**Remote control humanoid toy robot**

**Who and why**
- For children of about six and up, bought as a gift on our own web shop.
- It must look alive: it walks, gestures, talks and shows a face.
- Middle-priced toy. Cost matters a great deal, but a robot that comes back costs more.

**What it does**
- Moves on hard indoor floors at 0.15 m/s or more, turns on the spot and appears to walk.
- Raises each arm forward 90°, spreads it 50° and bends the elbow 60°. Twists its body 15° each way.
- Holds a pose without using motor power.
- Obeys a handset (a separate project), a phone and spoken commands. Has a lit face, sound and a touch-sensitive head.

**Limits**
- Packed with arms down and feet together: within 450 × 300 × 200 mm.
- At most 1.5 kg.
- Stays upright on an 8° slope.
- 3.7 V rechargeable supply, two hours of play per charge. Charges through micro-USB B (mouth 6.9 × 1.85 mm), and cannot drive while charging.
- Dry rooms, 5 to 35 °C.

**Rough handling**
- 20 N from a child's hand, at the end of any limb or on any trim, breaks nothing, even while the robot moves.
- It will be picked up by whatever is nearest.
- It must arrive working after parcel drops.
- EN 71, ASTM F963, EN IEC 62115; UN 38.3 for the battery.

**Volume and making**
- 100,000 a year.
- We are a toy factory with moulding, decorating, sewing, welding and assembly lines. Local suppliers stamp, cast, turn, form wire, print, build electronics and pack.

---

**What the child's hand asks for**

Two loads govern. In play, the motors lift light plastic limbs. In a child's hand, 20 N arrives at the end of a limb. With 180 mm from shoulder to fingertip that is 20 × 0.18 = 3.6 N m, and at the sole, 183.5 mm below the hip, 3.7 N m. No small toy gearbox resists that, so the drives must give way and solid stops must take the load.

**Walking without walking**

True walking means standing on one foot. With the feet 56 mm either side of the middle and the permitted 1.5 kg, each hip would have to hold 1.5 × 9.81 × 0.056 = 0.82 N m sideways, besides needing motors at knee and ankle. A fixed pair of legs on a wheeled base is cheap, but doesn't appear to walk. I choose a driven wheel under each heel, an idler under each toe, and passive legs. Pulsing the wheels in turn sends the feet ahead alternately; running both together makes it glide.

An acetal rocker in the pelvis makes the hips swing oppositely, 12° each way. One link bends the knee with the hip, and a second keeps the sole flat. Two hip springs bring the legs together. Each has about 11.6 N/mm and moves 1.66 mm at full stride, so the pair stores 11.6 × 1.66² = 32 N mm, against an estimated 12 N mm that the sinking body gives up. Their 2.2 mm of preload exceeds the travel, so neither goes loose. A 9 N spring behind each ankle takes up the play in the pins.

Each foot carries a steel slug of 16 × 52 mm, 82 g, ahead of the ankle. The rear wheels, 32.5 mm behind the middle, are the nearer tipping edge. The two slugs move the balance point forward by 164 × 39.5 / 1,260 = 5 mm, and lower it too.

**Drives that hold, and let go**

Seven bought hobby servos would be quick to design in, but their spur trains need current to hold a pose, and 700,000 a year is enough to justify our own gearboxes. Mine start with a worm, followed by two spur stages: 26 × 34/10 × 25/8 = 276:1. The worm's lead slope is 0.1. I take greased nylon on acetal at 0.12, so it should hold without power, though narrowly.

Shoulder swing and waist use a 130-size motor, spread and elbow a flat one that fits inside the arm. At 35% train efficiency, stall gives 3.3 mN m × 276 × 0.35 = 0.32 N m and 1.6 × 276 × 0.35 = 0.15 N m. An arm of about 137 g, with its centre some 66 mm out, needs 0.09 N m at the swing axis; I rate that drive at 0.15. Spread to 60°, it needs 0.077 against a rated 0.08. That is thin for an estimated mass and efficiency, but larger motors would swell the arms. The lift has to be measured; if it fails, the controller must stop at 50°. The elbow lifts less, on a lever 58 mm shorter. The waist turns about the vertical, and two 41 mm flanges on the pelvis carry the torso, not the gearbox.

A worm cannot be pushed backwards, so a forced arm would put 3.6 N m on the last gear: 411 N at its 8.75 mm pitch radius. At 0.35 N m its teeth bear about 36 MPa; at ten times that they would break. So a spring of about 33 N presses that gear on to ramped dogs, which slip at 0.30 to 0.35 N m. The hand then feels about 2 N at the fingertips before the shoulder clicks. Beyond the clutch, stop teeth on the shoulder and waist hubs meet 2° past the range. A heel on the elbow's gear sector stops the straight arm at about 22 MPa, where ABS yields at some 40.

The wheels use one spur stage, 59.8:1. At 820°/s and 14 mm radius they run at 0.20 m/s. Rated torque of 0.03 N m pushes 2.1 N a wheel, 4.3 N in all, against 1.7 N of weight down an 8° slope. They need no clutch, since the tyres slip round on their rims first.

**Shells, gears and pins**

At this volume the shells are injection moulded ABS, mostly 1.8 mm thick. Head, torso, pelvis and limbs each split into halves that pull straight off their cores, with drafted ribs cradling the gearboxes. This gives access for wiring as well as for the mould. The visor and ear rings are tinted polycarbonate, to pass light; the two chest keys are polycarbonate too. Gears and wheels are acetal, except the elbow's sector, which is moulded into the ABS arm. Worms are PA6, tyres natural rubber. Fingers and thumbs are soft TPU, so that they give when they are pulled or dropped on. Blue and silver ABS parts are sprayed.

The leg pins are headed or cropped from wire, apart from six bought dowels. A 20 N sideways push at the sole bends the 4 mm hip axle with 3,670 N mm / 6.28 mm³ = 584 MPa. Soft wire would stay bent, so hip axles, anchor pins and lever pins are boron steel hardened to 40 HRC, where yield is roughly 1,100 MPa. Knee and ankle pins stay soft.

**Power, boards and leads**

I buy the nine motors, seven potentiometers, speaker, switches and a 600 mAh lithium polymer cell. The cell and main board sit in a back pack, with the charging socket and slide switch. The charger reads the cell's temperature from 3 to 44 °C and holds the motor supply off while the cable is in. A face board behind the visor has 56 blue dots, and a copper foil under the crown senses touch. Each servo has its own five-way plug, each wheel a two-way plug. Leads run through hollow hubs, seams and windows sized for those plugs, so a limb can be wired and tried on the bench.

**Closing it, and opening it again**

Gearboxes come first, then feet, shins and thighs, each built up in one of its halves. The legs are laid in the front of the pelvis without load; the rear half squeezes the hip springs as it closes. Arms, pelvis and head go into the chest, and the back closes last with its pack already on. Six screws open the torso for repair. The thigh is worse: its glued plate hides both screws and must be pried off.

**Against the brief**

- Packed size: met, at 400 mm high, about 245 wide with the arms at their 10° lower limit, and about 150 deep.
- Mass: estimated at 1,260 g, inside 1.5 kg; to be weighed.
- Speed: met by calculation on the level. The 0.20 m/s is about the unloaded speed, but at 0.15 m/s the two wheel motors can still push about 2.5 N. Turning and the shuffle are to be tested, since the hard idlers must slide sideways.
- Arm and body motion: met by calculation, with swing to 100°, spread to 60°, elbow to 70° and waist 20° each way. Spread has the least in hand: at the 50° asked for, it needs 0.068 N m of its rated 0.08.
- Holding a pose unpowered: to be tested, given the worm's small friction margin. If it creeps, a thicker worm must lower the lead slope.
- 8° slope: to be tested. With the centre about 170 mm up and over the middle, it tips backwards at atan(32.5/170) = 10.8°. Arm poses and stride change that. Both arms 20° back move the centre 2 × 137 × 66 × sin 20° / 1,260 = 4.9 mm rearward, leaving 9.2°; full stride and a heavier cell have to be added to that sum before release.
- 20 N: hip axle and elbow stop hold by calculation; the other limb parts and the trim are to be tested.
- Two hours of play: missed in steady driving, where I estimate under one hour. Two hours allows a mean of 0.3 A, while all nine drives at rated torque take 2.7 A. Only play with long pauses can reach it. A cell of twice the capacity would run into the pack's screws if it were wider, and would need a deeper pack if it were thicker. Before release the pack must therefore be deepened for a thicker cell of more than 2 × 600 = 1,200 mAh, with the exact capacity set by the current measured in steady driving. The pack's curved shells, screw bosses and leads have to be worked out again for that depth. The model still has the shallower pack and the 600 mAh cell. This lengthens charging and puts weight at the back, so the slope test must include it.
- 3.7 V supply, micro-USB (mouth drawn 6.9 × 1.85 mm) and no driving on charge: met. The 3.3 V rail still needs measuring with a nearly empty cell, because its regulator only steps down: at the lowest supply it gives 2.9 − 0.06 = 2.84 V, and the parts on it must be chosen to work there.
- Room temperature: met for charging. For driving it isn't shown: cell voltage at 5 °C and motor heat at 35 °C are to be measured. There are no seals, as the rooms are dry.
- Controls, voice, face, sound and touch: provided for; to be tested.
- Picking up, parcel drops and safety standards: to be tested. UN 38.3 is open too, until the new cell's supplier provides its test summary.
- Cost: not costed; parts, moulds and assembly must be priced before release. The solid fingers are 7.8 mm thick and cool for about 90 s. That would be 5,000 hours a year from a single cavity, so their mould has four, and runs for 1,250. Some shell moulds also shut off at under 2°, and will wear there. Each of those openings has to be opened out to 3°, and the walls and fits round it worked out again; the model still has these angles.

design.py (build123d, millimetres) builds the pieces and their assembly, and ends with product, the parts list, where each made piece names the folder of its shop programs. Its other words: bodies: what moves as one, the first standing still; joins: how the copies of a body hold; joints: a tree, each at 0 in the pose drawn; stops: copies that meet at the end of a range; loops: pins that close a linkage; couples: gears, screws, belts and cables; rolls: how it runs on the floor; springs: their two ends; cables: drawn only; order: each copy with the way it comes from, and how far; show: about six seconds of the product at work; along: threaded on before the wire is fixed; yearly: how many are made in a year; spec: the ratings, loads, sizes and flows of such a product; drives: what moves each axis; tools: tool points with their payload. Part 1 of 4:

FILE: design.py
"""Remote-control toy humanoid, 400 high: nine geared motors in moulded ABS shells."""
import cmath
import math
from collections import namedtuple
from functools import cache
from itertools import pairwise, product as every_pair

from build123d import *

# Stops, links and pins are sized for a hand's 20 N at the end of a limb, within 0.6 of yield; clutches keep that force off the gears of arms and waist.
# The handset, like the phone that also steers the robot, is a controller of its own and is left out


def both(half):
    """A closed outline from its half (u, v, corner) on the + side; points on the centre line count once."""
    return [*half, *((-p[0], *p[1:]) for p in reversed(half) if p[0])]


def rectangle(u0, u1, v0, v1, r=0):
    return [(u0, v0, r), (u1, v0, r), (u1, v1, r), (u0, v1, r)]


def polar(r, angle, about=(0, 0)):
    return about[0] + r * math.cos(math.radians(angle)), about[1] + r * math.sin(math.radians(angle))


def tan(angle):
    return math.tan(math.radians(angle))


# Sketch planes: FRONT has (x, z) and looks forward, SIDE has (y, z) and looks to the robot's left, TOP has (x, y).
FRONT, SIDE, TOP = Plane.XZ, Plane.YZ, Plane.XY

# Mouldings
WALL, RIB = 1.8, 1.1
DRAFT, RIB_DRAFT, SHUT_DRAFT, RIDGE = 1, 0.6, 3, 4
FIT, PLAY = 0.1, 0.25  # clearance a side of what is seated, and of what moves
LEAD_IN, SNUG = 0.3, 0.02  # chamfer of seats and spigots; clearance a side of what carries a drive or its reading
PEG_D = 3  # of trims that are glued on

# Axes, in the upright stance; heights are from the floor
WAIST_Z = 226
SHOULDER, SHOULDER_TILT = (80, 299.5), 9  # (x, z) where the swing and spread axes cross; the swing axis rises outward
UPPER_ARM, FOREARM, WRIST_TILT = 58, 75, 17
HIP, KNEE, ANKLE = (0, 183.5), (-2, 120), (3, 47)  # (y, z)
FOOT_X = 56
LEFT, RIGHT = SIDES = 1, -1
WAIST_RANGE, SWING_RANGE, SPREAD_RANGE, ELBOW_RANGE, HIP_RANGE = (-20, 20), (-20, 100), (10, 60), (0, 70), 12
SWING, SPREAD, ELBOW, STRIDE = {LEFT: -3, RIGHT: -4}, {LEFT: 23, RIGHT: 21}, {LEFT: 26, RIGHT: 40}, 5

# Head: rows of (distance from the seam, half width, top, bottom, corner)
HEAD_FRONT = [(-1, 38.4, 394.4, 320.8, 22), (14, 37.9, 393.8, 321.3, 22), (27, 37.1, 392.8, 322, 22), (34, 35.5, 390.6, 324.6, 21), (38, 32.8, 387.8, 328.2, 19), (39.2, 29, 383.5, 332.5, 15)]
HEAD_REAR = [(-1, 38.4, 394.4, 320.8, 22), (12, 37.8, 393.4, 322, 22), (23, 36.5, 390.8, 325.5, 21), (30, 33.8, 386.6, 332, 19), (34.5, 28.5, 380.5, 341, 15), (36.4, 18, 374, 351, 9), (37, 6, 368, 360, 3)]
VISOR = both([(0, 386.2, 150), (29.6, 384.6, 15), (31, 359, 150), (29, 331.8, 15), (0, 330.4, 150)])
VISOR_CAP, VISOR_LEDGE, FACE_Z = (50, 35.5, 42), (32.7, 34.3), 358  # radius, rim and top of its sphere; the ledge that it is screwed to
FACE, FACE_BOARD_Y, FACE_SCREWS = rectangle(-29, 29, -26, 26, 14.5), 31.1, [(-23.5, -9), (23.5, -9)]  # about FACE_Z
DOT_PITCH, EYE_AT, MOUTH_AT, RECEIVER_AT = (4.1, 2.4), (13.6, 4.5), (0, -16.5), (0, 19)
DOTS = [(x + (i - 1.5) * DOT_PITCH[0], z + (j - (rows - 1) / 2) * DOT_PITCH[1]) for x, z, rows in ((-EYE_AT[0], EYE_AT[1], 5), (*EYE_AT, 5), (*MOUTH_AT, 4)) for i in range(4) for j in range(rows)]
HEAD_NOTCHES, NOTCH_HALF = [(391.6, 400, 25), (315, 323.3, 27)], 7  # brow and chin: from, to, and where they start
EAR = [(-18, 375.6, 9), (0, 376.8, 60), (17, 376.2, 8), (17.4, 356, 4), (10.5, 351, 3), (8, 340.7, 4), (0, 340.2, 20), (-17.5, 341.3, 9)]
EAR_X, EAR_RING, EAR_TAB_Z, EAR_LAMP = (33.7, 39.2, 41.1), 4.4, 363, (0, 360)  # foot, floor and top of the ring
EAR_GATE = -5, 353  # the ring has a hole for the stub of the plate's gate
CROWN, CROWN_Z = both([(0, -19.8, 100), (26, -19.2, 10.5), (26.9, 0, 40), (26, 15.2, 10.5), (0, 15.8, 100)]), (388.5, 400)
SPEAKER_Z, SPEAKER_D, SPEAKER_Y, SPEAKER_SCREW = 366, 36, (23.7, 27.2, 29.7), 23.5
GRILLE, GRILLE_PITCH = (18, 25, 31, 25, 18), 4.8
NECK_D, NECK_SHELVES, NECK_FLANGE = 34, (306, 330), 38

# Torso: rows of (distance from the seam, corners (x, z, blend) from the top centre round to the bottom centre)
TORSO_SEAM = [(0, 315.5, 8), (25, 315.5, 5), (32, 323.5, 5), (66, 320, 9), (71, 277, 9), (56, 259, 9), (43, 236, 9), (37, 212, 8), (0, 210, 8)]
CHEST = [(-1, TORSO_SEAM),
         (12, [(0, 314.8, 8), (25.3, 314.8, 5), (32.3, 321.6, 5), (63.5, 317.6, 11), (68, 279, 10), (54.5, 259.5, 9), (41.5, 236.5, 9), (35, 213, 8), (0, 211, 8)]),
         (23, [(0, 312.8, 8), (24, 313, 5), (31, 317, 5), (57, 312, 13), (61, 281, 11), (50.5, 261, 9), (37.5, 238, 9), (29, 215, 8), (0, 213, 8)]),
         (33, [(0, 308.6, 8), (18, 309, 5), (26, 310.2, 5), (46.5, 306, 13), (50, 282, 11), (42, 263, 9), (28.5, 240.5, 9), (17, 221, 6), (0, 218, 6)]),
         (41, [(0, 302.5, 6), (11, 302.5, 4), (18, 302.3, 4), (32, 299, 10), (37, 281, 9), (31, 266, 8), (19.5, 247, 7), (9, 236, 4), (0, 234, 4)]),
         (46.5, [(0, 294.5, 4), (6, 294.3, 3), (11, 293.8, 3), (19, 291, 6), (23, 280, 6), (19.5, 270, 5), (12, 260, 4), (5, 255, 2), (0, 254, 2)]),
         (49, [(0, 283, 1), (2, 282.9, 1), (4, 282.5, 1), (6, 281.3, 2), (7, 278, 2), (6, 275, 1), (4, 272.6, 1), (2, 271.4, 1), (0, 271, 1)])]
BACK = [(-1, TORSO_SEAM),
        (11, [(0, 315, 8), (25.3, 315, 5), (32.3, 322, 5), (63.5, 318, 11), (68, 279, 10), (54.5, 259.5, 9), (41.5, 236.5, 9), (35, 213, 8), (0, 211, 8)]),
        (21, [(0, 314, 8), (24.5, 314.2, 5), (31.5, 318.6, 5), (57.5, 313.5, 13), (61.5, 281, 11), (50.5, 260.5, 9), (38, 237.5, 9), (30, 215, 8), (0, 213, 8)]),
        (28, [(0, 312.5, 8), (21, 312.6, 5), (29, 314, 5), (49, 309.5, 12), (52, 282, 11), (44.5, 262, 9), (32.5, 239, 9), (22, 220, 7), (0, 218, 7)]),
        (31, [(0, 310, 8), (16, 310, 5), (24, 309.8, 5), (41, 306, 10), (43, 283, 10), (38.5, 263.5, 8), (27, 241.5, 8), (15, 228, 6), (0, 226, 6)])]
SHOULDER_FACE = 20  # from the spread axis in to the ball's flat face
HEM = both([(0, 224, 32), (26, 235.5, 30), (60, 235.5), (60, 200), (0, 199)])  # what the torso's lower edge leaves free
PANEL_STEPS = 1.1, 2  # how far the belly and the flanks lie under the breastplate
ABDOMEN = both([(15.4, 293, 15), (18, 275.5, 1), (33, 275.5, 20), (49, 263, 10), (54, 255.5, 8), (80, 247), (80, 200)])
BELLY = both([(33, 300), (31, 276, 30), (24, 250, 60), (11, 222), (11, 195)])
COLLAR = [(29.5, 332), (29, 320.5), (26, 313.9), (20, 309.8), (10.5, 306.4), (0, 305.3)]  # half of a smooth U, as (x, z)
COLLAR_DISH = [(3, [(31, 322), (19, 314.7), (0, 313.5)]), (-11, [(31, 320.5), (19, 314.2), (0, 313)]), (-25, [(31, 315.5), (19, 311.4), (0, 310.3)]), (-39, [(31, 309.5), (19, 306.7), (0, 305.7)])]
COLLAR_RIM = [(27.7, 2), (27.2, -9.4), (25.6, -18), (21.2, -26.4), (14.1, -33), (0, -36.5)]  # the same U from above, as (x, y)
COLLAR_SEAT, COLLAR_GAP, COLLAR_GATE = 3.3, 0.7, (20, 313.6)  # its depth in the chest, the room behind it for the stub of its gate, and that gate (x, z)
SHOULDER_GROOVE = (40, 45, 312.5, 330)
FLANK_GROOVE, MEDALLION = [(44.5, 276, 1.4), (47, 278.5, 1.4), (66, 259.5), (63.5, 257)], ((0, 243.8), 10)
POWER_RING_D = 19.5
POWER_BUTTON, RECORD_BUTTON, MICROPHONE = (0, 276), (32, 293.5), (17, 293)
POWER_D, RECORD_D, POWER_FLANGE_Y, RECORD_FLANGE_Y, KEY_TRAVEL = 26, 12.4, 41, 31.4, 0.25
KEY_GAP = 0.4  # between a key's flange and the chest, which keeps it captive and never holds it pressed
BUTTON_BOARD, BUTTON_BOARD_Y, BUTTON_SCREWS = rectangle(-15, 38, 271.8, 297.3, 2), 24.4, [(-10.5, 293), (19, 279.5)]
BAND, BAND_Z = both([(0, -41, 45), (33.9, -24.7, 20), (40.4, 0, 25), (33.8, 24.2, 17), (0, 27.8, 100)]), (WAIST_Z + 0.3, 237)
BAND_PEG_X = 24
WAIST_SHELF, SHELF_THICK, WAIST_HUB_Z = 238.3, 1.5, 248
WAIST_FLANGE_D, WAIST_FLANGES = 41, ((6.9, 8.8), (10.5, 12.3))  # the torso's shelf rests on the lower, and the two take its tilt; measured from the nose

# Back pack
PACK_Y = 31, 42, 56.5, 64  # back, seam, the scoop's floor, shield
PACK_RIM = [(0, 333.8, 18), (41.5, 331, 20), (47.5, 302, 9), (35, 237.5, 13), (0, 237, 15)]
PACK_BASE = [(-1, PACK_RIM), (5, [(0, 332.8, 18), (40.5, 330, 19), (46.3, 302, 9), (34, 238.5, 12.5), (0, 238, 15)]),
             (9, [(0, 330.3, 17), (38, 327.7, 17), (43.5, 302, 9), (31.8, 241, 11), (0, 240.5, 14)]), (11, [(0, 326, 15), (34.5, 323.7, 14), (39.3, 302, 8), (28.3, 245, 8), (0, 244.5, 12)])]
PACK_COVER = [(-1, PACK_RIM), (7, [(0, 333, 18), (40.5, 330.2, 20), (46.3, 302, 9), (34.2, 238.3, 13), (0, 237.8, 15)]),
              (13, [(0, 331.3, 17), (38, 328.7, 19), (43.3, 302, 9), (31.5, 241, 12), (0, 240.5, 14)]), (17, [(0, 328.8, 16), (34.7, 326.5, 17), (39, 302, 8), (26.5, 247, 9), (0, 246.5, 11)]),
              (19, [(0, 325.8, 14), (31.7, 323.8, 15), (35, 302, 7), (20, 256, 6), (0, 255.5, 8)])]
PACK_SHIELD = [(53, [(0, 307), (41.5, 306.5), (37, 274), (28.8, 244.3), (0, 241.3)]), (PACK_Y[3], [(0, 297.3), (30, 299), (25.7, 275), (24, 251.5), (0, 251)])]
PACK_SCOOP, SCOOP_STEP = both([(0, 322.7, 90), (28.5, 321.5, 11), (31.5, 298, 6)]), (both([(24, 325, 2), (12.5, 309.5, 3)]), 2)  # the step's outline and height
PACK_GROOVE = [(29, 305), (38, 299.6), (50, 299.6), (50, 301), (38.4, 301), (29.7, 306.2)]
PACK_RECESS, RECESS_Y = both([(17.5, 293, 2), (15, 263, 2)]), 61
SLIDER_AT, USB_AT, CHARGE_LAMP_AT, SLIDER_TRAVEL = (1.5, 284.5), (1.5, 271.5), (-9, 271.5), 2
PACK_MOUNTS, PACK_WINDOW = [(s * x, z) for x, z in ((30, 284), (13, 261)) for s in SIDES], rectangle(-15, 15, 270, 303, 3)
PACK_PADS, PACK_PAD_D = PACK_MOUNTS[2:], 7.4  # the lower two lie in the back's sunk panel, where pads reach out to the pack
MAIN_BOARD, MAIN_BOARD_Y, MAIN_SCREWS = both([(27, 321, 2), (27, 311, 1), (38, 309, 2), (38, 298, 20), (30.5, 259, 2), (19, 257, 1), (19, 249, 2)]), 40, [(s * x, z) for x, z in ((33.5, 304), (26, 263)) for s in SIDES]
SOCKET_BOARD, SOCKET_BOARD_Y, SOCKET_SCREWS = rectangle(-26, 26, 262, 291, 2), 52.8, [(-22, 277), (22, 277)]
CELL, CELL_Z = (40, 30, 6), 309

# Pelvis. Its front has rows of (z, corners (x, distance from the seam) from the flank to the centre); the second row is the edge of the top's chamfer
PELVIS_FRONT = [(230, [(37, -6), (24.8, 20.3), (0, 27.5)]), (222, [(45, -6), (30.3, 26), (0, 34.3)]), (206, [(50.3, -6), (33.9, 26.8), (0, 35.9)]),
                (187, [(53, -6), (35.5, 24.5), (0, 33.7)]), (170.5, [(54, -7), (36, 16.5), (0, 22)]), (164.2, [(54, -13), (36, -6), (0, -4.5)])]
# The bevel round its T, from the flank to the crotch: (x, z, distance from the seam) of its outer and its inner edge
PELVIS_BEVEL = [((45.9, 206.7, -4), (48.2, 213.3, -4)), ((41.8, 206.9, 14.5), (43.8, 213, 16.5)), ((30, 206.7, 24.5), (30, 212.3, 29)), ((25.3, 205, 26.8), (21.3, 208, 32.7)),
                ((23.3, 200, 27.8), (17.3, 198.5, 34)), ((22.7, 184, 26), (16.8, 183, 31)), ((22.1, 171.5, 17.3), (17.8, 168, 19.8)), ((21.8, 167, -4), (19.3, 164, -4))]
PELVIS_TEE = both([(56, WAIST_Z), (56, 206.4), (23.8, 206.4, 6.5), (21.7, 155)])
PELVIS_NOTCH = [(214, [(24, 48), (24, 42), (12.5, 36.9), (0, 38)]), (229, [(40, 48), (40, 27), (19.5, 23), (0, 26.3)])]
PELVIS_REAR = 0.85  # the rear shell's depth, as a share of the front's
CROTCH_HALF, CROTCH_TOP, CROTCH_GROOVE = 5.5, {1: 179, -1: 172}, (2.2, 0.7)  # the tab, and the width and depth of the groove round it
HUB_D, HUB_NOSE, HUB_FLANGE, SHOULDER_HUB = 26, 13, (30, 7, 8.8), 40  # of shoulders and waist, measured from the nose
STOP_TOOTH, STOP_PAST = (18.5, 2.6, 24), 2  # radius and half width of its tip, angle of its flanks; degrees past the range at which it meets
HIP_AXLE, HIP_AXLE_HEAD = (4, 5, 55), (7, 1.6)  # diameter, under the head, tip
HIP_RIBS = (6.25, 2), (21.6, 3)  # x and thickness of what bears the hip axle and the anchor pin
LEVER_PIN, LEVER_X, JAW_X = (0, 195), 13, 16
ROCKER_HALF, ROCKER_WIDE, ROCKER_PIVOT, ROCKER_DROP = 2.2, 7.5, 6, 4  # half thickness, half width; it goes in so much higher, and drops over the lever pins
# The hip springs store 32 N mm at full stride, against the 12 that the body's weight gives up there, so the legs close by themselves
HIP_SPRING, HIP_SPRING_X, HIP_SPRING_Y = (1, 7, 4, 16.2), 11, 21.5  # wire, outside, coils, free length; the seat in the rear shell
# A spring behind each ankle presses with 9 N, which keeps both links taut and every pin of the leg on one side of its bore
ANKLE_SPRING, ANKLE_SPRING_Y, ANKLE_SPRING_Z = (0.8, 8, 10, 38.5), 27, (48, 78)  # as for the hip; its seats on the foot and in the shin
KNEE_LINK, KNEE_LINK_HALF = ((9, 177.5), (12, 116)), 7  # pins in the pelvis and in the shin
ANKLE_LINK, ANKLE_LINK_HALF = ((-14, 135), (14, 49.5)), 4  # pins in the thigh and in the foot
LEG_CABLE_Z, LEAD_WINDOW = 189.6, (5.2, 3.6)  # the windows of thigh and instep pass a wheel motor's plug, 4.3 x 3.2
LINK_PIN, LEG_PIN, ANCHOR_PIN, PIN_PLAY = 3, 4, 5, 0.12
Pin = namedtuple("Pin", "d long knurls hardened", defaults=[(), False])  # knurls run from, to
PINS = {"anchor pin": Pin(ANCHOR_PIN, 53, [(41, 52)], True), "lever pin": Pin(LINK_PIN, 28, [(15, 27)], True), "knee pin": Pin(LEG_PIN, 50), "ankle pin": Pin(LEG_PIN, 70),
        "wheel axle": Pin(2, 31, [(13.3, 17.7), (21.4, 27.2)], True), "idler axle": Pin(2, 18, [(6, 12)], True), "foot weight": Pin(16, 52)}

# Shoulder ball, about the crossing of its axes
BALL = [(0, -20.6), (23.1, -20.6, 2), (26.4, -5, 45), (21, 17, 17), (0, 20)]  # (radius, along the swing axis)
DOME_AT, DOME_R, DOME_RIM, DOME_TOP = (1.4, 2), 20.5, 18.4, 30
DOME_MARKS = [((5, 14), 10.5), ((13.5, 5.5), 6.5)]
FIN, FIN_HALF = [(-8, 22), (11, 29, 25), (26.2, 25.6, 4.3), (15.5, 10.5), (0, 10.5)], 9
SLOT, SLOT_HALF = [(-16.2, -40), (-16.2, -4), (32, 17), (32, -40)], 16.6
SPREAD_HUB_D = 12

# Upper arm, about the spread axis
ARM_BARREL_R, ARM_HALF = 18.2, 16.3
ARM_SECTION = both([(0, -16, 6), (9.5, -15.2, 4), (14.7, -9.8, 4), (15.05, 0, 60), (14.7, 9.8, 4), (9.5, 15.2, 4), (0, 16, 6)])
ARM_END, ELBOW_R, ELBOW_HALF, ELBOW_HUB_D = -45.5, 13.8, 15, 8
ELBOW_SECTOR, SECTOR_HUB_D = (-21.6, 93.6), 15.6  # the elbow's gear has its eight teeth between these angles ahead of the arm's line
ELBOW_STOP_R, ELBOW_STOP_ARC = 12.3, 22  # the sector ends in a heel of this radius, which meets a block of so many degrees in the outer cheek as the arm goes straight

# Forearm, about the elbow axis: rows of (z, front, back, outer side, inner side); a side has four edges (distance from the seam, y)
FOREARM_ROWS = [(0, -19.5, 19.5, [(10, -17.5), (19, -10.5), (19, 10.5), (10, 17.5)], [(9, -18), (19.5, -12.5), (19.5, 12.5), (9, 18)]),
                (-22, -24.8, 24.3, [(12, -22.8), (24.3, -12.3), (24.3, 12.3), (12, 22.3)], [(8, -23.4), (20.3, -13), (20.3, 13), (8, 22.9)]),
                (-44, -24.5, 24.2, [(12, -22.5), (23.8, -10.8), (23.8, 10.8), (12, 22.2)], [(7, -23.2), (16.6, -13), (16.6, 13), (7, 22.9)]),
                (-66, -21.2, 21.2, [(9.5, -19.6), (18.3, -10.3), (18.3, 10.3), (9.5, 19.6)], [(6.3, -20), (13.8, -12.8), (13.8, 12.8), (6.3, 20)]),
                (-88, -16.3, 16.3, [(7, -15.2), (10.5, -10.5), (10.5, 10.5), (7, 15.2)], [(5.5, -15.3), (13, -12), (13, 12), (5.5, 15.3)])]
FOREARM_SIDE = [(-32, -18.6), (-12, -12.6), (12, -6), (32, -8), (32, -100), (-32, -100)]
FOREARM_LIP, CUFF_Z = [(-21.5, -22), (-19.5, -11.1, 1.2), (0, -9), (0, -22)], -75.7  # the step in front of the elbow; where the cuff crosses the seam
FORK_HALF, CHEEK_AT, CHEEK_R, CHEEK = ELBOW_HALF + 0.4, (0, -7), 17.6, {1: 20.4, -1: 19.2}
ELBOW_BOSS_R, ELBOW_BOSS, ELBOW_RING = (13, 10.2), 4.6, (5.6, 7.6)  # radii of its foot and face, its height, and the groove in its face
FOREARM_DOTS = [(-31, 7.5), (-41, 5)]  # z and diameter
WRIST_SHELF, WRIST_NECK = 3.4, (7, 12.5)  # over the wrist

# Hand, about the wrist: rows as for the forearm, and each digit's line (x, z) from its root to its tip
HAND_ROWS = [(6, -13.3, 13.3, [(4, -12.3), (6.5, -8), (6.5, 8), (4, 12.3)], [(7, -12), (11, -8.5), (11, 8.5), (7, 12)]),
             (-9, -18.3, 18.3, [(6.5, -16.5), (10.6, -10.5), (10.6, 10.5), (6.5, 16.5)], [(6.5, -17.3), (10.8, -14), (10.8, 14), (6.5, 17.3)]),
             (-24, -20.8, 20.8, [(6.5, -19), (10.6, -12.5), (10.6, 12.5), (6.5, 19)], [(5, -20), (8.8, -16.5), (8.8, 16.5), (5, 20)]),
             (-39, -20.4, 20.4, [(3.8, -19.6), (5.6, -14), (5.6, 14), (3.8, 19.6)], [(3.6, -19.8), (5.2, -17), (5.2, 17), (3.6, 19.8)])]
HAND_SEAM, HAND_END, KNUCKLES = ((0, 2), (-6, -35)), -34, (-29.5, -17)
DIGIT_THICK, DIGIT_ROUND, DIGIT_DOME, DIGIT_GROOVE = 7.8, 2.9, 3.2, (1, 0.4)  # width and depth of the grooves beside each joint
FINGER_LINE, FINGER_PITCH, FINGER_WIDE, FINGER_PULL = [(-6, -28), (-6, -37.3), (-19.5, -43), (-35, -38.2)], 8.8, 9.6, 144
FINGER_TIPS = -0.5, 2, 2, -0.5  # how far each reaches past that line
FINGER_CATCH = 1.8, 2.4  # its height, and the length of the bevel that takes the gate
THUMB_LINE, THUMB_Y, THUMB_WIDE = [(-8.3, -11.8), (-16.8, -11.8), (-26.2, -21), (-29.6, -32.7)], -9, 10
THUMB_FLOOR = 1.4  # of its socket, to which it is screwed from inside the palm

# Thigh and shin of the left leg: rows as for the forearm; each seam runs through two (x, z)
THIGH_SEAM, SHIN_SEAM = ((42, 203), (50, 122)), ((50.5, 118), (FOOT_X, 47))
THIGH_ROWS = [(206, -17, 20, [(14.5, -14), (18.3, -7), (18.3, 10), (14.5, 17)], [(12, -14.5), (13.8, -9), (13.8, 12), (11.5, 17.5)]),
              (188, -26, 21, [(15, -22.7), (20, -13), (20, 11), (15.5, 18)], [(13.5, -23), (15.7, -17), (15.7, 12), (13, 18.5)]),
              (170, -33.5, 20.5, [(17, -29.7), (21.6, -18.8), (21.6, 10.5), (16.5, 17.5)], [(16, -30), (18.3, -24), (18.3, 11), (15, 17.5)]),
              (163, -35.7, 20, [(18, -31.6), (22.3, -20.6), (22.2, 10), (17, 17)], [(19.5, -31.3), (22.8, -25), (22.3, 10), (17.5, 17)]),
              (147, -39, 18.5, [(20.5, -34.2), (24.1, -23), (23.5, 8.5), (18, 15.3)], [(19.8, -34.2), (22.7, -26), (22, 8.5), (17.5, 15.3)]),
              (131.5, -39.5, 16.7, [(23.3, -33.7), (26.2, -23), (24.5, 6.5), (19, 13.5)], [(20, -34), (22.5, -25), (21.5, 6.5), (17.5, 13.5)]),
              (116, -31, 14, [(20, -27), (23, -19), (22, 5), (17, 11)], [(18, -27), (20.5, -20), (20, 5), (16, 11)])]
THIGH_FOOT = [(30, 177), (30, 142.5), (9, 134.5), (-12, 121), (-20, 127.3, 6), (-45, 127.8), (-45, 178)]
THIGH_TOP = {1: [(-16.3, 187.5, 7), (-12, 200.6, 12), (17.8, 200.6, 15), (16.7, 173.8, 4)],  # the rim round the barrel's outer end
             -1: [(-16.3, 187.5, 7), (-12, 199.8, 10), (4.8, 199.8, 4.5), (4.8, 181, 4), (-1.5, 168.5, 3), (9, 168.5, 6), (15.5, 173.5, 4)]}  # at its inner end the hip's pins lie open to the rear
HIP_BARREL_R, HIP_BARREL, HIP_FACE = 20.4, (30, 55.5), 27.2
KNEE_R, KNEE_HALF, KNEE_X, TONGUE_HALF = 14.5, 27.6, 50, 16
THIGH_PLATE, PLATE_FOOT, PLATE_LEAN, PLATE_HIGH = [(-11, 46, 7), (7, 45, 7), (8, 9, 5), (-8, -4, 4), (-22, 2, 4), (-19, 31, 40)], (72.6, 146.5), 11, 5  # about its foot (x, z)
PLATE_PEGS = [(-3, 177), (-13, 156.5)]
PLATE_DIMPLE, KNEE_RING = ((-5, 6), 2.6), (6.5, 9.5)
SHIN_ROWS = [(125, -32, 12, [(20, -25), (22, -15), (21, 2), (16, 8)]),
             (116.3, -38, 18.5, [(24, -29), (25.8, -16), (24.5, 5), (18.5, 14)]),
             (96, -32.5, 29.5, [(22.5, -23.5), (26, -9), (25.5, 15), (20, 24)], [(24.5, -23.5), (28.5, -9), (28, 15), (21.5, 24)]),
             (75.5, -31.5, 34.5, [(25, -20.5), (28.5, -7), (28, 19), (23, 28.5)], [(28.5, -20.5), (32.5, -7), (32, 19), (25.5, 28.5)]),
             (55.3, -35, 37, [(30, -20.5), (32, -8), (31.5, 21), (26.5, 30.5)], [(33.5, -20.5), (35.5, -8), (35, 21), (29, 30.5)]),
             (46, -29.5, 31.5, [(26, -17), (28, -6), (27.5, 18), (23, 26)], [(29, -17), (31, -6), (30.5, 18), (25.5, 26)])]
SHIN_SIDE = [(-50, 120), (-25, 120, 3), (-15, 104.3, 9), (8, 103.5, 9), (16, 111, 3), (55, 111), (55, 53.5), (15, 53.5), (-10, 52), (-50, 52)]
SHIN_BAND = [(z, -30.3, 34, [(27.6, -18.5), (28.8, -12), (28.8, 20), (25, 28)]) for z in (58, 34)]  # the step under the shin
SHIN_ARCH = both([(0, 50.8), (18.3, 49.2, 8), (28.4, 44.6), (28.4, 36)])  # its edge follows the instep, and clears it in the stride
SHIN_BAND_SIDE = [(-40, 60), (45, 60), (45, 49.4), (0, 49.4), (-10, 41.8), (-40, 41.8)]
TONGUE = [(-23, 97), (-34, 121, 20), (-29.8, 134.5, 4), (-19, 126.8, 4), (4, 128.5, 8), (21.5, 126.5, 4), (23, 97)]
SHIN_BLOCK, SHIN_BLOCK_HALF = [(-21, 64.9), (-41, 63.3, 8), (-46.5, 50.2, 2.5), (-21, 50.2)], (10.5, 13)  # of its crown, and of its foot
ANKLE_R, ANKLE_FACE_R, ANKLE_HALF, ANKLE_GAP, ANKLE_RING = 21, 16, {1: 38, -1: 40.5}, 27, (10.6, 14.4)

# Foot, about its centre line. It is what three bodies share: the flanks and the bevel under them, as rows of (z, corners (x, y) from toe to heel),
# and the roof, as rows of (x, corners (y, z) from toe to heel)
FOOT_FLANKS = [(-4, [(0, -95), (26.5, -90), (46, -54), (49, -10), (42.5, 43), (21.5, 56), (0, 57.3)]),
               (25, [(0, -95), (19.5, -90), (38.3, -54), (41, -10), (35, 42), (19, 51.7), (0, 53)]),
               (54, [(0, -95), (8, -90), (20.5, -54), (25.5, -10), (25, 37.5), (17, 43), (0, 44.2)])]
FOOT_BEVEL = [(-3, [(0, -73.5), (13, -71.8), (25, -66), (33, -44), (33, -5), (26.5, 35), (16, 46.5), (0, 47.5)]),
              *((z, [(0, -85), (20, -83), (42, -76), (58, -47), (58, -5), (48, 46), (23, 58), (0, 59.5)]) for z in (24, 56))]
FOOT_ROOF = [(0, [(-85, 7), (-83, 23), (-74.5, 37), (-58, 45.6), (-27, 49.3), (12, 49.6), (62, 47)]),
             (9.5, [(-84, 7), (-82, 22.8), (-73.7, 36.6), (-57.6, 45.1), (-27, 48.7), (12, 49), (62, 46.4)]),
             (19, [(-81.5, 7), (-79.6, 22), (-71.7, 35.4), (-56.7, 44.3), (-27, 48), (12, 48.3), (62, 45.7)]),
             (33, [(-74.5, 7), (-71.3, 19.5), (-64, 30), (-52.5, 36.8), (-25, 40.8), (12, 42.5), (62, 42.5)]),
             (50, [(-58, 7), (-55, 15), (-49, 21.5), (-41, 25), (-20, 29.5), (12, 33), (62, 37)])]
SOLE_Z, LAP = 3.8, 1.9  # the instep lies so far inside the shoe
SHOE_MOUTH = [(-60.5, 58), (-61.3, 38, 20), (-58, 29.5, 4), (-47, 25.2, 20), (-37, 23.5, 4), (-29, 12, 2), (22, 12.5, 10), (31, 17.5, 10), (45, 20, 2), (49.5, 24.5, 2), (66, 24.5), (66, 58)]
TOE_PANEL, TOE_PROUD, TOE_BEVEL = both([(0, 37.3), (11.7, 36.7), (19.6, 28.8), (23.5, 18.4), (26.5, -3)]), 1.8, 10  # (x, z) at y = -77
SKID, SKID_HALF = [(-78.2, 5), (-77.6, 1.2, 1), (-72, 1.2, 1), (-70.5, 5)], 3.5
INSTEP_SIDE = [(-64.5, 6.2), (-69.5, 24), (-69.5, 70), (66, 70), (66, 15), (45.3, 15), (43, 8.4), (29, 8.4), (26, 9.4), (-49, 9.4), (-53, 6.2)]  # the shoe hides its edge
HEEL_DIMPLE = (29, 22.5), 5
INSTEP_MOUTH = both([(0, -22.5), (4, -22.2), (4, -16), (0, -15.7)])  # for the motor's leads
WHEEL_D, WHEEL_WIDE, RIM_D, DRIVE_Y, IDLER_D, IDLER_Y = 28, 6.4, 24, 32.5, 24, -58
RIM_BEAD, TYRE_STRETCH = (0.8, 1.8), 0.05  # height and width of the bead that keeps the tyre on
WEIGHT_AT = -39.5, 21  # a steel slug across each foot keeps the robot upright on a slope of 10 degrees

# Tapping screws: thread, length, head, head height; then well, boss, spigot, pilot hole, and the seat's height over the seam
Screw = namedtuple("Screw", "d length head high well boss spigot pilot seat")
BIG, SMALL = Screw(2.3, 8, 4.4, 1.9, 5, 4.8, 4, 1.8, 2.8), Screw(2, 6, 3.8, 1.65, 4.1, 4.1, 3.5, 1.55, 2.4)
SPIGOT = 1.2
Closure = namedtuple("Closure", "screw spots plane way")  # the screws between two halves: spots (u, v, height at which the bosses meet), heads toward way
HEAD_SCREWS = Closure(BIG, [(s * x, z, 17) for x, z in ((26.5, 382.5), (27.5, 335)) for s in SIDES], FRONT, -1)
TORSO_SCREWS = Closure(BIG, [(s * x, z, 9) for x, z in ((49.5, 314), (55, 272), (42.5, 252)) for s in SIDES], FRONT, -1)
PACK_SCREWS = Closure(BIG, [(s * x, z, -PACK_Y[1] - 1) for x, z in ((33, 318), (24.5, 251)) for s in SIDES], FRONT, 1)
PELVIS_SCREWS = Closure(BIG, [*((s * x, z, 4) for x, z in ((38, 217), (12.5, 170.8)) for s in SIDES), (0, 231, 0)], FRONT, -1)
SHOULDER_SCREWS = Closure(SMALL, [(19.2, 22.4, 0), (-26, 0, 0)], FRONT, -1)
UPPER_ARM_SCREWS = Closure(SMALL, [(-11.3, -41, 0), (11.3, -41, 0), (0, 14.4, 0)], SIDE, -1)
FOREARM_SCREWS = Closure(SMALL, [(s * y, z, 2) for y, z in ((18.3, -23.5), (16, -56)) for s in SIDES], SIDE, -1)
HAND_SCREWS = Closure(SMALL, [(s * 15, -21.5, -2.6) for s in SIDES], SIDE, -1)
THIGH_SCREWS = Closure(BIG, [(-11, 170, 41), (-2, 153.5, 42)], SIDE, 1)
SHIN_SCREWS = Closure(BIG, [(-25.5, 123, 50), (14, 90, 58), (-37.7, 55.8, FOOT_X + 0.5), (17.3, 67.5, 61)], SIDE, -1)
INSTEP_SCREWS = {s: Closure(SMALL, [(-64, 28.5, 0), (-13.5, 35.3, 0)], SIDE, -s) for s in SIDES}
HEEL_SCREW = 49.8, 11, -4.2  # its bosses meet beside the tyre, so that only the slim one passes behind the tread
SHOE_SCREWS = Closure(SMALL, [(-73.6, 12.4, 0), HEEL_SCREW], SIDE, -1)

# Boards, and their plugs: (middle of the pins, pins, angle from the first pin to the last, pitch)
BOARD, BOARD_HOLES = 1.6, {SMALL: 2.2, BIG: 2.7}
Plug = namedtuple("Plug", "at pins turn pitch", defaults=[1.25])
HAND = {LEFT: "left", RIGHT: "right"}
DRIVE_PLUGS = {**{f"{HAND[s]} {name}": Plug((s * 10, z), 5, 90 + 90 * s) for s in SIDES for name, z in (("elbow", 293.4), ("spread", 287), ("swing", 280.6))},
               "waist": Plug((10, 274), 5, 180), "left wheel": Plug((-3, 274), 2, 0), "right wheel": Plug((-11, 274), 2, 0)}
HEAD_PLUG, KEYS_PLUG, SPEAKER_PLUG, INLET_PLUG = Plug((3, 299.8), 7, 0), Plug((0, 293.4), 6, 0), Plug((-9, 299.8), 2, 0), Plug((0, 278.5), 4, 180, 2)
FACE_PLUG, FOIL_PLUG, EAR_PLUGS = Plug((14.5, -15), 7, -90), Plug((13, 21.5), 2, 180), {s: Plug((s * 24.5, 4), 2, -90) for s in SIDES}
BUTTON_PLUG, MICROPHONE_PLUG = Plug((3, 292), 6, 180), Plug((17, 288), 2, 0)
CELL_PLUG, OUTLET_PLUG = Plug((14, 286), 5, 180, 2), Plug((-14, 286), 4, 0, 2)

# Gearboxes, about the output axis, with the output toward -z
Teeth = namedtuple("Teeth", "count module shift addendum thinned angle", defaults=[20])
WORM_WHEEL_T, PINION_T, MIDDLE_T, AXLE_T = Teeth(26, 0.5, 0, 1, 0.1), Teeth(10, 0.5, 0.3, 0.85, 0.02), Teeth(34, 0.5, -0.3, 1, 0.1), Teeth(23, 0.5, 0, 1, 0.1)
LAST_PINION_T, OUTPUT_T = Teeth(8, 0.7, 0.25, 0.9, 0.02, 25), Teeth(25, 0.7, -0.2, 1.1, 0.06, 25)  # 276:1 at arms and waist, 60:1 at the wheels
ELBOW_T = Teeth(25, 1, 0, 0.9, 0.2)
LAST_CENTRES, MIDDLE_CENTRES, AXLE_CENTRES = 11.6, 11, 8.4
WORM_R, WORM_LONG, LEAD = 2.5, 8.9, math.pi * WORM_WHEEL_T.module
WORM_WHEEL_Z, PINION_TOP, MIDDLE_Z, MIDDLE_PINION_Z, OUTPUT_Z = 1.8, 7.2, (3.2, 5.9), (-7.1, 0.4), (-6.9, -1.1)  # the output gear has 1.5 of room to lift
AXLE_GEAR_Z = WORM_WHEEL_Z + 0.7, PINION_TOP  # it clears the worm wheel with their end play taken up
CASE_HALF, CASE_WALL, CASE_CHAMFER, GEAR_PIN, TIP_ROOM = 10, 1.2, 0.6, (2, 18), 0.35
SQUARE, SQUARE_LONG, JOURNAL, JOURNAL_PLAY, STEM, STEM_FLAT, FLANGE = 6, 6.3, 8.8, 0.14, 4, 1.5, 13
DOG, DOG_ANGLE, DOG_RIDGES = 0.7, 45, 5
SHAFT_SHOULDER = 1.25 * CASE_WALL - CASE_HALF + 0.2
CLUTCH_SPRING, CLUTCH_Z = (0.9, 7.6, 3, 11), (-5, 1.6)  # wire, outside, coils, free length; from and to
POT, POT_Z = (11, 12), (6.3, 8.5)
Motor = namedtuple("Motor", "round flat long nose shaft reach tail upright")
MOTOR_130, MOTOR_FLAT = Motor(20, 15, 25, 6, 2, 9.5, 10, False), Motor(12, 10, 15, 4, 1, 9, 4.5, True)
Case = namedtuple("Case", "outline middle wheel motor face way screws tail")  # gear centres; the motor's face, and the way its body lies from there; the tail's end, half height and flank
ARM_CASE = Case((-11.2, 29, -12, 12), polar(LAST_CENTRES, 6.5), polar(MIDDLE_CENTRES, -25.3, polar(LAST_CENTRES, 6.5)), MOTOR_FLAT, 27.6, 1, ((-7.9, 8.9), (37.5, -3.6)), (44.2, 7.7, -7.6))
BODY_CASE = Case((-20.7, 23.4, -11.2, 31.4), (LAST_CENTRES, 0), polar(MIDDLE_CENTRES, 79.5, (LAST_CENTRES, 0)), MOTOR_130, 5.9, -1, ((-15.5, -5.5), (19.5, 27.5)), None)
FOOT_CASE = Case((-8, 42.1, -7.9, 23), None, polar(AXLE_CENTRES, 17), MOTOR_130, 15.5, 1, ((-3.6, 18.6), (37, -3.9)), None)
ELBOW_CENTRES, ELBOW_GEAR_X, ELBOW_CASE_X = ELBOW_T.count * ELBOW_T.module, (15.3, 18), 1


# ---------------------------------------------------------------- shapes that many pieces are built from
def filleted(points, inset, h):
    """For each corner (u, v) or (u, v, radius) of an outline set in by inset: where its fillet starts, the corner, where the fillet ends, and its centre."""
    spots = [Vector(p[0], p[1], h) for p in points]
    turn = math.copysign(1, sum(a.X * b.Y - b.X * a.Y for a, b in zip(spots, spots[1:] + spots[:1])))
    ways = [(b - a).normalized() for a, b in zip(spots, spots[1:] + spots[:1])]
    corners = []
    for p, spot, u, v in zip(points, spots, ways[-1:] + ways[:-1], ways):
        bend = math.atan2(u.cross(v).Z, u.dot(v))
        spot += Vector(-u.Y - v.Y, u.X + v.X) * (turn * inset / (1 + u.dot(v)))
        r = max(p[2] - inset * math.copysign(1, bend * turn), 0.3) if p[2:] and p[2] else 0
        back = r * math.tan(abs(bend) / 2)
        corners.append((spot - u * back, spot, spot + v * back, spot - u * back + Vector(-u.Y, u.X) * math.copysign(r, bend)))
    return corners


def outline(points, inset=0.0, h=0.0, crowned=False):
    """That outline as a wire at height h; crowned makes parabolas of the long arcs."""
    corners, edges = filleted(points, inset, h), []
    for (a, spot, b, centre), (c, *_) in zip(corners, corners[1:] + corners[:1]):
        if a != b:
            edges.append(Edge.make_bezier(a, spot, b) if crowned and (a - centre).length > 8 else Edge.make_tangent_arc(a, spot - a, b))
        edges.append(Edge.make_line(b, c))
    return Wire(edges)


def stepped(points, levels, plane=TOP):
    """An outline carried through levels (height, inset), with flat sides and conical corners."""
    rings = [filleted(points, inset, h) for h, inset in levels]
    faces = [Face(outline(points, inset, h)) for h, inset in (levels[0], levels[-1])]
    for low, high in zip(rings, rings[1:]):
        for (a, s, b, c), (p, t, q, d), (e, *_), (f, *_) in zip(low, high, low[1:] + low[:1], high[1:] + high[:1]):
            faces.append(Face(Wire.make_polygon([b, e, f, q])))
            if a != b and math.hypot(c.X - d.X, c.Y - d.Y) < 1e-7:
                faces.append(Face.revolve(Edge.make_line(a, p), (a - c).get_angle(b - c), Axis(c, (a - c).cross(b - c))))
            elif a != b:
                faces.append(Face.make_surface_from_curves(Edge.make_tangent_arc(a, s - a, b), Edge.make_tangent_arc(p, t - p, q)))
    return plane * Solid(Shell(faces))


def prism(points, h0, h1, plane=TOP, inset=0.0, draft=DRAFT):
    """An outline carried from h0 to h1; it narrows on the way by the draft, or widens if that is negative."""
    if not draft:
        return Solid.extrude(plane * Face(outline(points, inset, h0)), plane.z_dir * (h1 - h0))
    return stepped(points, [(h0, inset), (h1, inset + abs(h1 - h0) * tan(draft))], plane)


def stand(plane, at, h=0.0, way=1):
    """The plane at (u, v) and height h of another, looking along it or against it."""
    return Plane(plane.from_local_coords((at[0], at[1], h)), plane.x_dir, plane.z_dir * way)


def turned(profile, plane=TOP, at=(0, 0), inset=0.0):
    """A revolve of corners (radius, height, fillet) that start and end on the axis, or close a ring."""
    solid = profile[0][0] == 0
    face = Face(outline(both(profile) if solid else profile, inset, crowned=True))
    if solid:
        face = face.split(Plane.YZ, Keep.TOP)
    return stand(plane, at).location * Rot(0, 0, 37) * Solid.revolve(Plane.XZ * face, 360, Axis.Z)


def post(at, d, h0, h1, plane=TOP, draft=0.0):
    """A round post or hole of diameter d at h0; it narrows toward h1 by the draft."""
    base, high = stand(plane, at, h0, math.copysign(1, h1 - h0)), abs(h1 - h0)
    place = base.location * Rot(0, 0, 37)
    return place * (Solid.make_cone(d / 2, d / 2 - high * tan(draft), high) if draft else Solid.make_cylinder(d / 2, high))


def socket(at, d, mouth, floor, plane=TOP, draft=RIB_DRAFT, lead=LEAD_IN):
    """A hole of diameter d at its floor, which widens by the draft and has a lead-in at its mouth."""
    way = math.copysign(1, mouth - floor)
    r = d / 2 + (abs(mouth - floor) - lead) * tan(draft)
    return turned([(0, floor), (d / 2, floor), (r, mouth - way * lead), (r + lead + 0.1, mouth + way * 0.1), (0, mouth + way * 0.1)], plane, at)

def waisted(d, h0, h1, draft=0.0):
    """A hole along z that is narrowest in its middle, with a lead-in at each end."""
    r = d / 2 + ((h1 - h0) / 2 - LEAD_IN) * tan(draft)
    middle = [(d / 2, (h0 + h1) / 2)] * bool(draft)
    return turned([(0, h0 - 0.1), (r + LEAD_IN + 0.1, h0 - 0.1), (r, h0 + LEAD_IN), *middle, (r, h1 - LEAD_IN), (r + LEAD_IN + 0.1, h1 + 0.1), (0, h1 + 0.1)])


def rib(a, b, h0, h1, plane=TOP, thick=RIB):
    """A rib from a to b, with its edge at h0; it thickens toward its root at h1."""
    side = Vector(a[1] - b[1], b[0] - a[0]).normalized() * (thick / 2)
    return prism([(p[0] + s * side.X, p[1] + s * side.Y) for p, s in ((a, 1), (a, -1), (b, -1), (b, 1))], h0, h1, plane, draft=-RIB_DRAFT)


def cap(at, r, h0, rim, top, plane=TOP, inset=0.0, draft=SHUT_DRAFT):
    """A round post from h0 up to its rim, of radius r there, crowned by a part of a sphere up to top."""
    way, rise = math.copysign(1, top - h0), abs(top - rim)
    sphere = (r * r + rise * rise) / 2 / rise
    centre, sphere, r = top - way * sphere, sphere - inset, r - inset
    angle = math.degrees(math.asin(r / sphere))
    arc = [Vector(x, centre + way * z) for x, z in (polar(sphere, 90 - a) for a in (angle, angle / 2, 0))]
    foot = Wire.make_polygon([arc[2], (0, h0), (r + abs(arc[0].Y - h0) * tan(draft), h0), arc[0]], close=False)
    return stand(plane, at).location * Rot(0, 0, 37) * Solid.revolve(Plane.XZ * Face(Wire([*foot.edges(), Edge.make_three_point_arc(*arc)])), 360, Axis.Z)


def eased(rings, pitch):
    """Rings at even steps, on curves that pass through the given ones and never overshoot them."""
    flat = [[v for p in ring for v in p] for ring in rings]
    steps = [max(math.dist(p[:3], q[:3]) for p, q in zip(a, b)) for a, b in zip(rings, rings[1:])]
    rates = [[(v - u) / h for u, v in zip(a, b)] for a, b, h in zip(flat, flat[1:], steps)]
    slopes = [rates[0], *([2 * p * q / (p + q) if p * q > 0 else 0 for p, q in zip(a, b)] for a, b in zip(rates, rates[1:])), rates[-1]]
    out, count = [], round(sum(steps) / pitch) + 1
    for i in range(count):
        s, k = i * sum(steps) / (count - 1), 0
        while k < len(steps) - 1 and s > steps[k]:
            s, k = s - steps[k], k + 1
        t, h = s / steps[k], steps[k]
        r = [(1 + 2 * t) * (1 - t) ** 2 * a + t * (1 - t) ** 2 * h * p + t * t * (3 - 2 * t) * b + t * t * (t - 1) * h * q for a, b, p, q in zip(flat[k], flat[k + 1], slopes[k], slopes[k + 1])]
        out.append([r[j:j + 4] for j in range(0, len(r), 4)])
    return out


def sculpt(sections, plane, inset=0.0, pitch=7.0, past=0.0):
    """A smooth body through sections (height, corners (u, v, blend)), set in by inset along its normals; past draws its first face out."""
    rings = eased([[(u, v, h, r) for u, v, r in corners] for h, corners in sections], pitch)
    nets = [[Vector(*p[:3]) for p in ring] for ring in rings]
    turn = math.copysign(1, sum(a.X * b.Y - b.X * a.Y for a, b in zip(nets[0], nets[0][1:] + nets[0][:1])) * (sections[-1][0] - sections[0][0]))
    wires = []
    for i, (ring, net) in enumerate(zip(rings, nets)):
        spots, blends = [], []
        for j, spot in enumerate(net):
            along = nets[min(i + 1, len(nets) - 1)][j] - nets[max(i - 1, 0)][j]
            u, v = spot - net[j - 1], net[(j + 1) % len(net)] - spot
            m, n = (along.cross(w).normalized() * turn for w in (u, v))
            spot = spot + (m + n) * (inset / (1 + m.dot(n)))
            if i == 0:
                spot += along * ((ring[j][2] - spot.Z) / along.Z - past / abs(along.Z))
            spots.append(spot)
            blends.append(max(ring[j][3] - inset * math.copysign((m - n).length / (m + n).length, u.cross(v).Z * turn * along.Z), 0.8))
        if i == len(nets) - 1:
            level = sum(p.Z for p in spots) / len(spots)
            spots = [Vector(p.X, p.Y, level) for p in spots]
        poles = []
        for a, b, ra, rb in zip(spots, spots[1:] + spots[:1], blends, blends[1:] + blends[:1]):
            way = (b - a).normalized() * min(1, 0.85 * (b - a).length / (ra + rb))
            poles += [a + way * (ra / 2), a + way * ra, b - way * rb, b - way * (rb / 2)]
        third = len(poles) // 12 * 4
        spans = poles[:third + 3], poles[third:2 * third + 3], poles[2 * third:] + poles[:3]
        wires.append(plane * Wire([Edge.make_bspline(span, range(0, k * (len(span) + 4), k), 3) for k, span in enumerate(spans, 1)]))
    return Solid.make_loft(wires)


def poles(points):
    """Of the Bezier curve that passes two to five points at even steps."""
    weights = {2: [], 3: [(-1 / 2, 2, -1 / 2)], 4: [(-5 / 6, 3, -3 / 2, 1 / 3), (1 / 3, -3 / 2, 3, -5 / 6)],
               5: [(-13 / 12, 4, -3, 4 / 3, -1 / 4), (13 / 18, -32 / 9, 20 / 3, -32 / 9, 13 / 18), (-1 / 4, 4 / 3, -3, 4, -13 / 12)]}[len(points)]
    return [points[0], *(sum((p * w for p, w in zip(points, row)), Vector()) for row in weights), points[-1]]


def facets(net, along, around):
    """The crowned faces of a net, each with the numbers of its rings and of its corners, and the outlines of its two ends."""
    spans = lambda marks: [range(a, b + 1) for a, b in pairwise(k for k, mark in enumerate(marks) if mark == "|")]
    curve = lambda ring, corners: poles([ring[j % len(ring)] for j in corners])
    faces = [(Face.make_bezier_surface([poles(column) for column in zip(*(curve(net[i], corners) for i in rings))]), rings, corners) for rings in spans(along) for corners in spans(around + "|")]
    return faces, [Wire([Edge.make_bezier(*curve(ring, corners)) for corners in spans(around + "|")]) for ring in (net[0], net[-1])]


def faceted(rings, along, around, inset=0.0, plane=TOP, seam=None):
    """A body through rings of corners (u, v, h), set in by inset. along and around have a | for each ring and corner that is a crisp edge, and a dot for each that is smooth."""
    net = [[Vector(p) for p in ring] for ring in rings]
    if inset:
        rise = Vector(0, 0, math.copysign(1, net[-1][0].Z - net[0][0].Z))
        turn = math.copysign(1, sum(a.cross(b).dot(rise) for a, b in pairwise(net[0] + net[0][:1])))
        normals = {(i, j): [rise * {0: -1, len(net) - 1: 1}.get(i, 0)] for i, j in every_pair(range(len(net)), range(len(around)))}
        for face, rows, corners in facets(net, along, around)[0]:
            for i, j in every_pair(rows, corners):
                normals[i, j % len(around)].append(face.normal_at(corners.index(j) / (len(corners) - 1), rows.index(i) / (len(rows) - 1)) * turn)
        for (i, j), (end, *sides) in normals.items():
            mitre = end
            for _ in range(25):
                mitre += sum((n * (1 - mitre.dot(n)) for n in sides), Vector()) / len(sides)
                mitre += end * (1 - mitre.dot(end))
            moved = net[i][j] - mitre * inset
            if seam and abs(net[i][j].X - seam_x(seam, net[i][j].Z)) < 1e-6:
                moved.X = seam_x(seam, moved.Z)
            net[i][j] = moved
    faces, ends = facets(net, along, around)
    return plane * Solid(Shell([*(face for face, *_ in faces), *map(Face, ends)]))


def seam_x(seam, z):
    (x0, z0), (x1, z1) = seam
    return x0 + (x1 - x0) * (z - z0) / (z1 - z0)


def limb(rows, along, t, seam=((0, 0), (0, 1))):
    """A limb through rows of (z, front, back, outer side, inner side if it differs). A side has four edges (distance from the seam, y), from the front to the back."""
    def half(front, back, side):
        (a, b, c, d), lean = side, tan(RIDGE) / 4
        return [(a[0] / 2, (3 * front + a[1]) / 4 + a[0] * lean), a, b, ((b[0] + c[0]) / 2 + (c[1] - b[1]) / 40, (b[1] + c[1]) / 2), c, d, (d[0] / 2, (3 * back + d[1]) / 4 - d[0] * lean)]

    rings = [[(seam_x(seam, z) + u, y, z) for u, y in ((0, front), *half(front, back, sides[0]), (0, back), *((-u, y) for u, y in reversed(half(front, back, sides[-1]))))] for z, front, back, *sides in rows]
    return faceted(rings, along, "|.||.||." * 2, t, TOP, seam)


def one(*solids):
    return solids[0].fuse(*solids[1:]) if solids[1:] else solids[0]


def block(u0, u1, v0, v1, h0, h1, plane=TOP, draft=0.0, r=0):
    return prism(rectangle(u0, u1, v0, v1, r), h0, h1, plane, draft=draft)


def halved(solid, seam, side):
    return solid.split(seam, Keep.TOP if side > 0 else Keep.BOTTOM)


def hollowed(skin, room, inside, seam, side):
    """The half shell on that side of the seam, with the ribs and bosses that stand in its room."""
    return halved(skin, seam, side) - room.cut(*inside)


def depth_to(room, at, h, way, plane):
    """How deep a room is from height h."""
    start = stand(plane, at, h, way)
    hits = [(p - start.origin).dot(start.z_dir) for p, _ in room.find_intersection_points(Axis(start.origin, start.z_dir))]
    return min(d for d in hits if d > 1)


def bosses(closure, side):
    screw, spots, plane, way = closure
    return [post(p, screw.well + 2.2 if side == way else screw.boss, p[2] or -side * 3, p[2] + side * 60, plane, -RIB_DRAFT) for p in spots]


def stubs(closure, seam):
    """What the bosses of the half with the heads stand out over its seam."""
    return [stub for boss, p in zip(bosses(closure, closure.way), closure.spots) if p[2] and (stub := halved(boss, seam, -closure.way))]


def spigots(closure):
    screw, spots, plane, way = closure
    profile = (0, -0.8), (screw.spigot / 2, -0.8), (screw.spigot / 2, SPIGOT - LEAD_IN), (screw.spigot / 2 - LEAD_IN, SPIGOT), (0, SPIGOT)
    return [turned([(r, p[2] + way * h) for r, h in profile], plane, p) for p in spots]


def wells(closure, more=0.0):
    screw, spots, plane, way = closure
    return [post(p, screw.well + 2 * more, p[2] + way * (screw.seat - more), p[2] + way * 70, plane, -RIB_DRAFT) for p in spots]


def screw_holes(closure, side, room):
    """Socket, clearance hole and well in the half with the heads; in the other, pilot holes cored down to the wall."""
    screw, spots, plane, way = closure
    if side == way:
        sockets = [socket(p, screw.spigot + 2 * FIT, p[2], p[2] + way * SPIGOT, plane, 0) for p in spots]
        return [*wells(closure), *sockets, *(post(p, screw.d + 0.3, p[2], p[2] + way * 4, plane) for p in spots)]
    least = screw.length - screw.seat + 0.7
    return [post(p, screw.pilot + 0.06, p[2] + way * 2, p[2] - way * min(max(depth_to(room, p, p[2], side, plane) - 0.4, least), 9 * screw.pilot), plane, 0.55) for p in spots]


def seats(closure, frame=Location(), s=1):
    """Where the screws of a closure lie in that frame; s is -1 in a mirrored piece."""
    screw, spots, plane, way = closure
    flip = lambda v: (s * v.X, v.Y, v.Z)
    return [frame * Plane(flip(at.origin), z_dir=flip(at.z_dir)).location for p in spots for at in [stand(plane, p, p[2] + way * screw.seat, way)]]


def half_shell(skin, room, seam, side, closure, inside=()):
    """A half shell with its bosses and ribs, ready for its openings."""
    with BuildPart() as half:
        add(hollowed(skin, room, [*inside, *bosses(closure, side)], seam, side))
        if joined := stubs(closure, seam) if side == closure.way else spigots(closure):
            add(joined)
        add(screw_holes(closure, side, room), mode=Mode.SUBTRACT)
    return half.part


def mirrored(part):
    with BuildPart() as other_hand:
        add(part)
        mirror(about=Plane.YZ, mode=Mode.REPLACE)
    return other_hand.part


def pocket(solid, plane, side):
    """The drafted seat of a boxy part in the ribs of a half shell."""
    box = plane.to_local_coords(solid).bounding_box()
    floor = (box.max.Z if side > 0 else box.min.Z) + side * FIT / 2
    return block(box.min.X - FIT / 2, box.max.X + FIT / 2, box.min.Y - FIT / 2, box.max.Y + FIT / 2, floor, floor - side * 70, plane, -RIB_DRAFT)


def pillar(screw, at, face, root, plane):
    return post(at, screw.boss + 0.2, face, root, plane, -RIB_DRAFT)


def pilot(screw, at, face, end, plane):
    return post(at, screw.pilot + 0.04, face + math.copysign(0.5, face - end), end, plane, 0.55)


def drum(d, x0, x1, side):
    """A cylinder on the x axis for a half that is pulled along y, with drafted ends."""
    return post((0, 0), d, x0 - 1, x1 + 1, SIDE) & block(x0, x1, -d, d, -side * 2, side * d, FRONT, RIB_DRAFT)


def slanted(seam):
    (x0, z0), (x1, z1) = seam
    return Plane((x0, 0, z0), (0, 1, 0), (z0 - z1, 0, x1 - x0))


def ring_groove(radii, face, side, at):
    inner, outer = radii
    return turned([(inner, face + side), (outer, face + side), (outer - 0.6, face - side * 0.5), (inner + 0.6, face - side * 0.5)], SIDE, at)


def tip_radius(teeth):
    return teeth.module * (teeth.count / 2 + teeth.addendum + teeth.shift)


def gear_outline(teeth):
    """An involute gear with round roots and a tooth on +x."""
    count, module, shift, _, thinned, angle = teeth
    pitch, alpha, tip = count * module / 2, math.radians(angle), tip_radius(teeth)
    base, root, foot = pitch * math.cos(alpha), pitch - module * (1.35 - shift), pitch - module * (1.15 - shift)
    involute = lambda a: math.tan(a) - a
    half = lambda r: math.degrees((math.pi / 2 + 2 * shift * math.tan(alpha) - thinned / module) / count + involute(alpha) - involute(math.acos(min(base / r, 1))))
    radii = [foot + (tip - foot) * k / 5 for k in range(6)]
    edges = []
    for k in range(count):
        rise, fall = ([polar(r, 360 * k / count + s * half(r)) for r in radii[::-s]] for s in (-1, 1))
        edges += [Edge.make_spline([*map(Vector, rise)]), Edge.make_line(rise[-1], fall[0]), Edge.make_spline([*map(Vector, fall)]),
                  Edge.make_three_point_arc(fall[-1], polar(root, 360 * (k + 0.5) / count), polar(foot, 360 * (k + 1) / count - half(foot)))]
    return Face(Wire(edges))


def toothed(teeth, h0, h1):
    return Solid.extrude(Pos(0, 0, h0) * gear_outline(teeth), (0, 0, h1 - h0))


# ---------------------------------------------------------------- gearboxes
def worm_y(case):
    return case.wheel[1] + WORM_WHEEL_T.count * WORM_WHEEL_T.module / 2 + WORM_R


def motor_place(case):
    """The motor's face, with its shaft along +z."""
    return Plane((case.face, worm_y(case), 0), (0, 0, 1) if case.motor.upright else (0, 1, 0), (-case.way, 0, 0)).location


def motor_can(motor, more=0.0):
    return post((0, 0), motor.round + 2 * more, more, -motor.long - more) & block(-20, 20, -motor.flat / 2 - more, motor.flat / 2 + more, -40, 5)


def case_box(corners, half, t, side):
    """The chamfer round its outside leads it into the ribs that cradle it; the one inside takes the notch out of the corner."""
    floor = half - 1.25 * t
    lean = t + (floor + 1 + t - CASE_CHAMFER) * tan(DRAFT)
    return stepped(corners, [(-side * (1 + t), t), (side * (floor - CASE_CHAMFER), lean), (side * floor, lean + CASE_CHAMFER)])


def case_skin(case, t, side):
    x0, x1, y0, y1 = case.outline
    chamber = case_box(rectangle(x0, x1, y0, y1, 2.3), CASE_HALF, t, side)
    if case.tail:
        end, half, flank = case.tail
        return chamber + case_box(rectangle(x1 - 8, end, flank, y1, 1.6), half, t, side)
    return chamber


def case_pockets(case, at, plane, side):
    """The seats of a gearbox at that place in the ribs of a half shell."""
    x0, x1, y0, y1 = case.outline
    parts = [(x0, x1, CASE_HALF)] + ([(x1 - 8, *case.tail[:2])] if case.tail else [])
    return [pocket(at * block(a, b, y0, y1, -h, h), plane, side) for a, b, h in parts]


def case_closure(case):
    return Closure(SMALL, [(*p, 0) for p in case.screws], TOP, 1)


def case_notch(case, side):
    """The opening for the motor's rear bearing and its tags."""
    motor, back = case.motor, case.face + case.way * case.motor.long
    wide, high = (motor.tail / 2 + FIT, 5.2) if motor.upright else (8, motor.tail / 2 + FIT)
    return block(back - 0.5 * case.way, back + 5 * case.way, worm_y(case) - wide - 0.2, worm_y(case) + wide + 0.2, -side, side * high, draft=DRAFT)


POT_LEAD_AT, POT_PINS, POT_WINDOW = (0, -7.7), (-1.8, 0, 1.8), (6.4, 3.4)
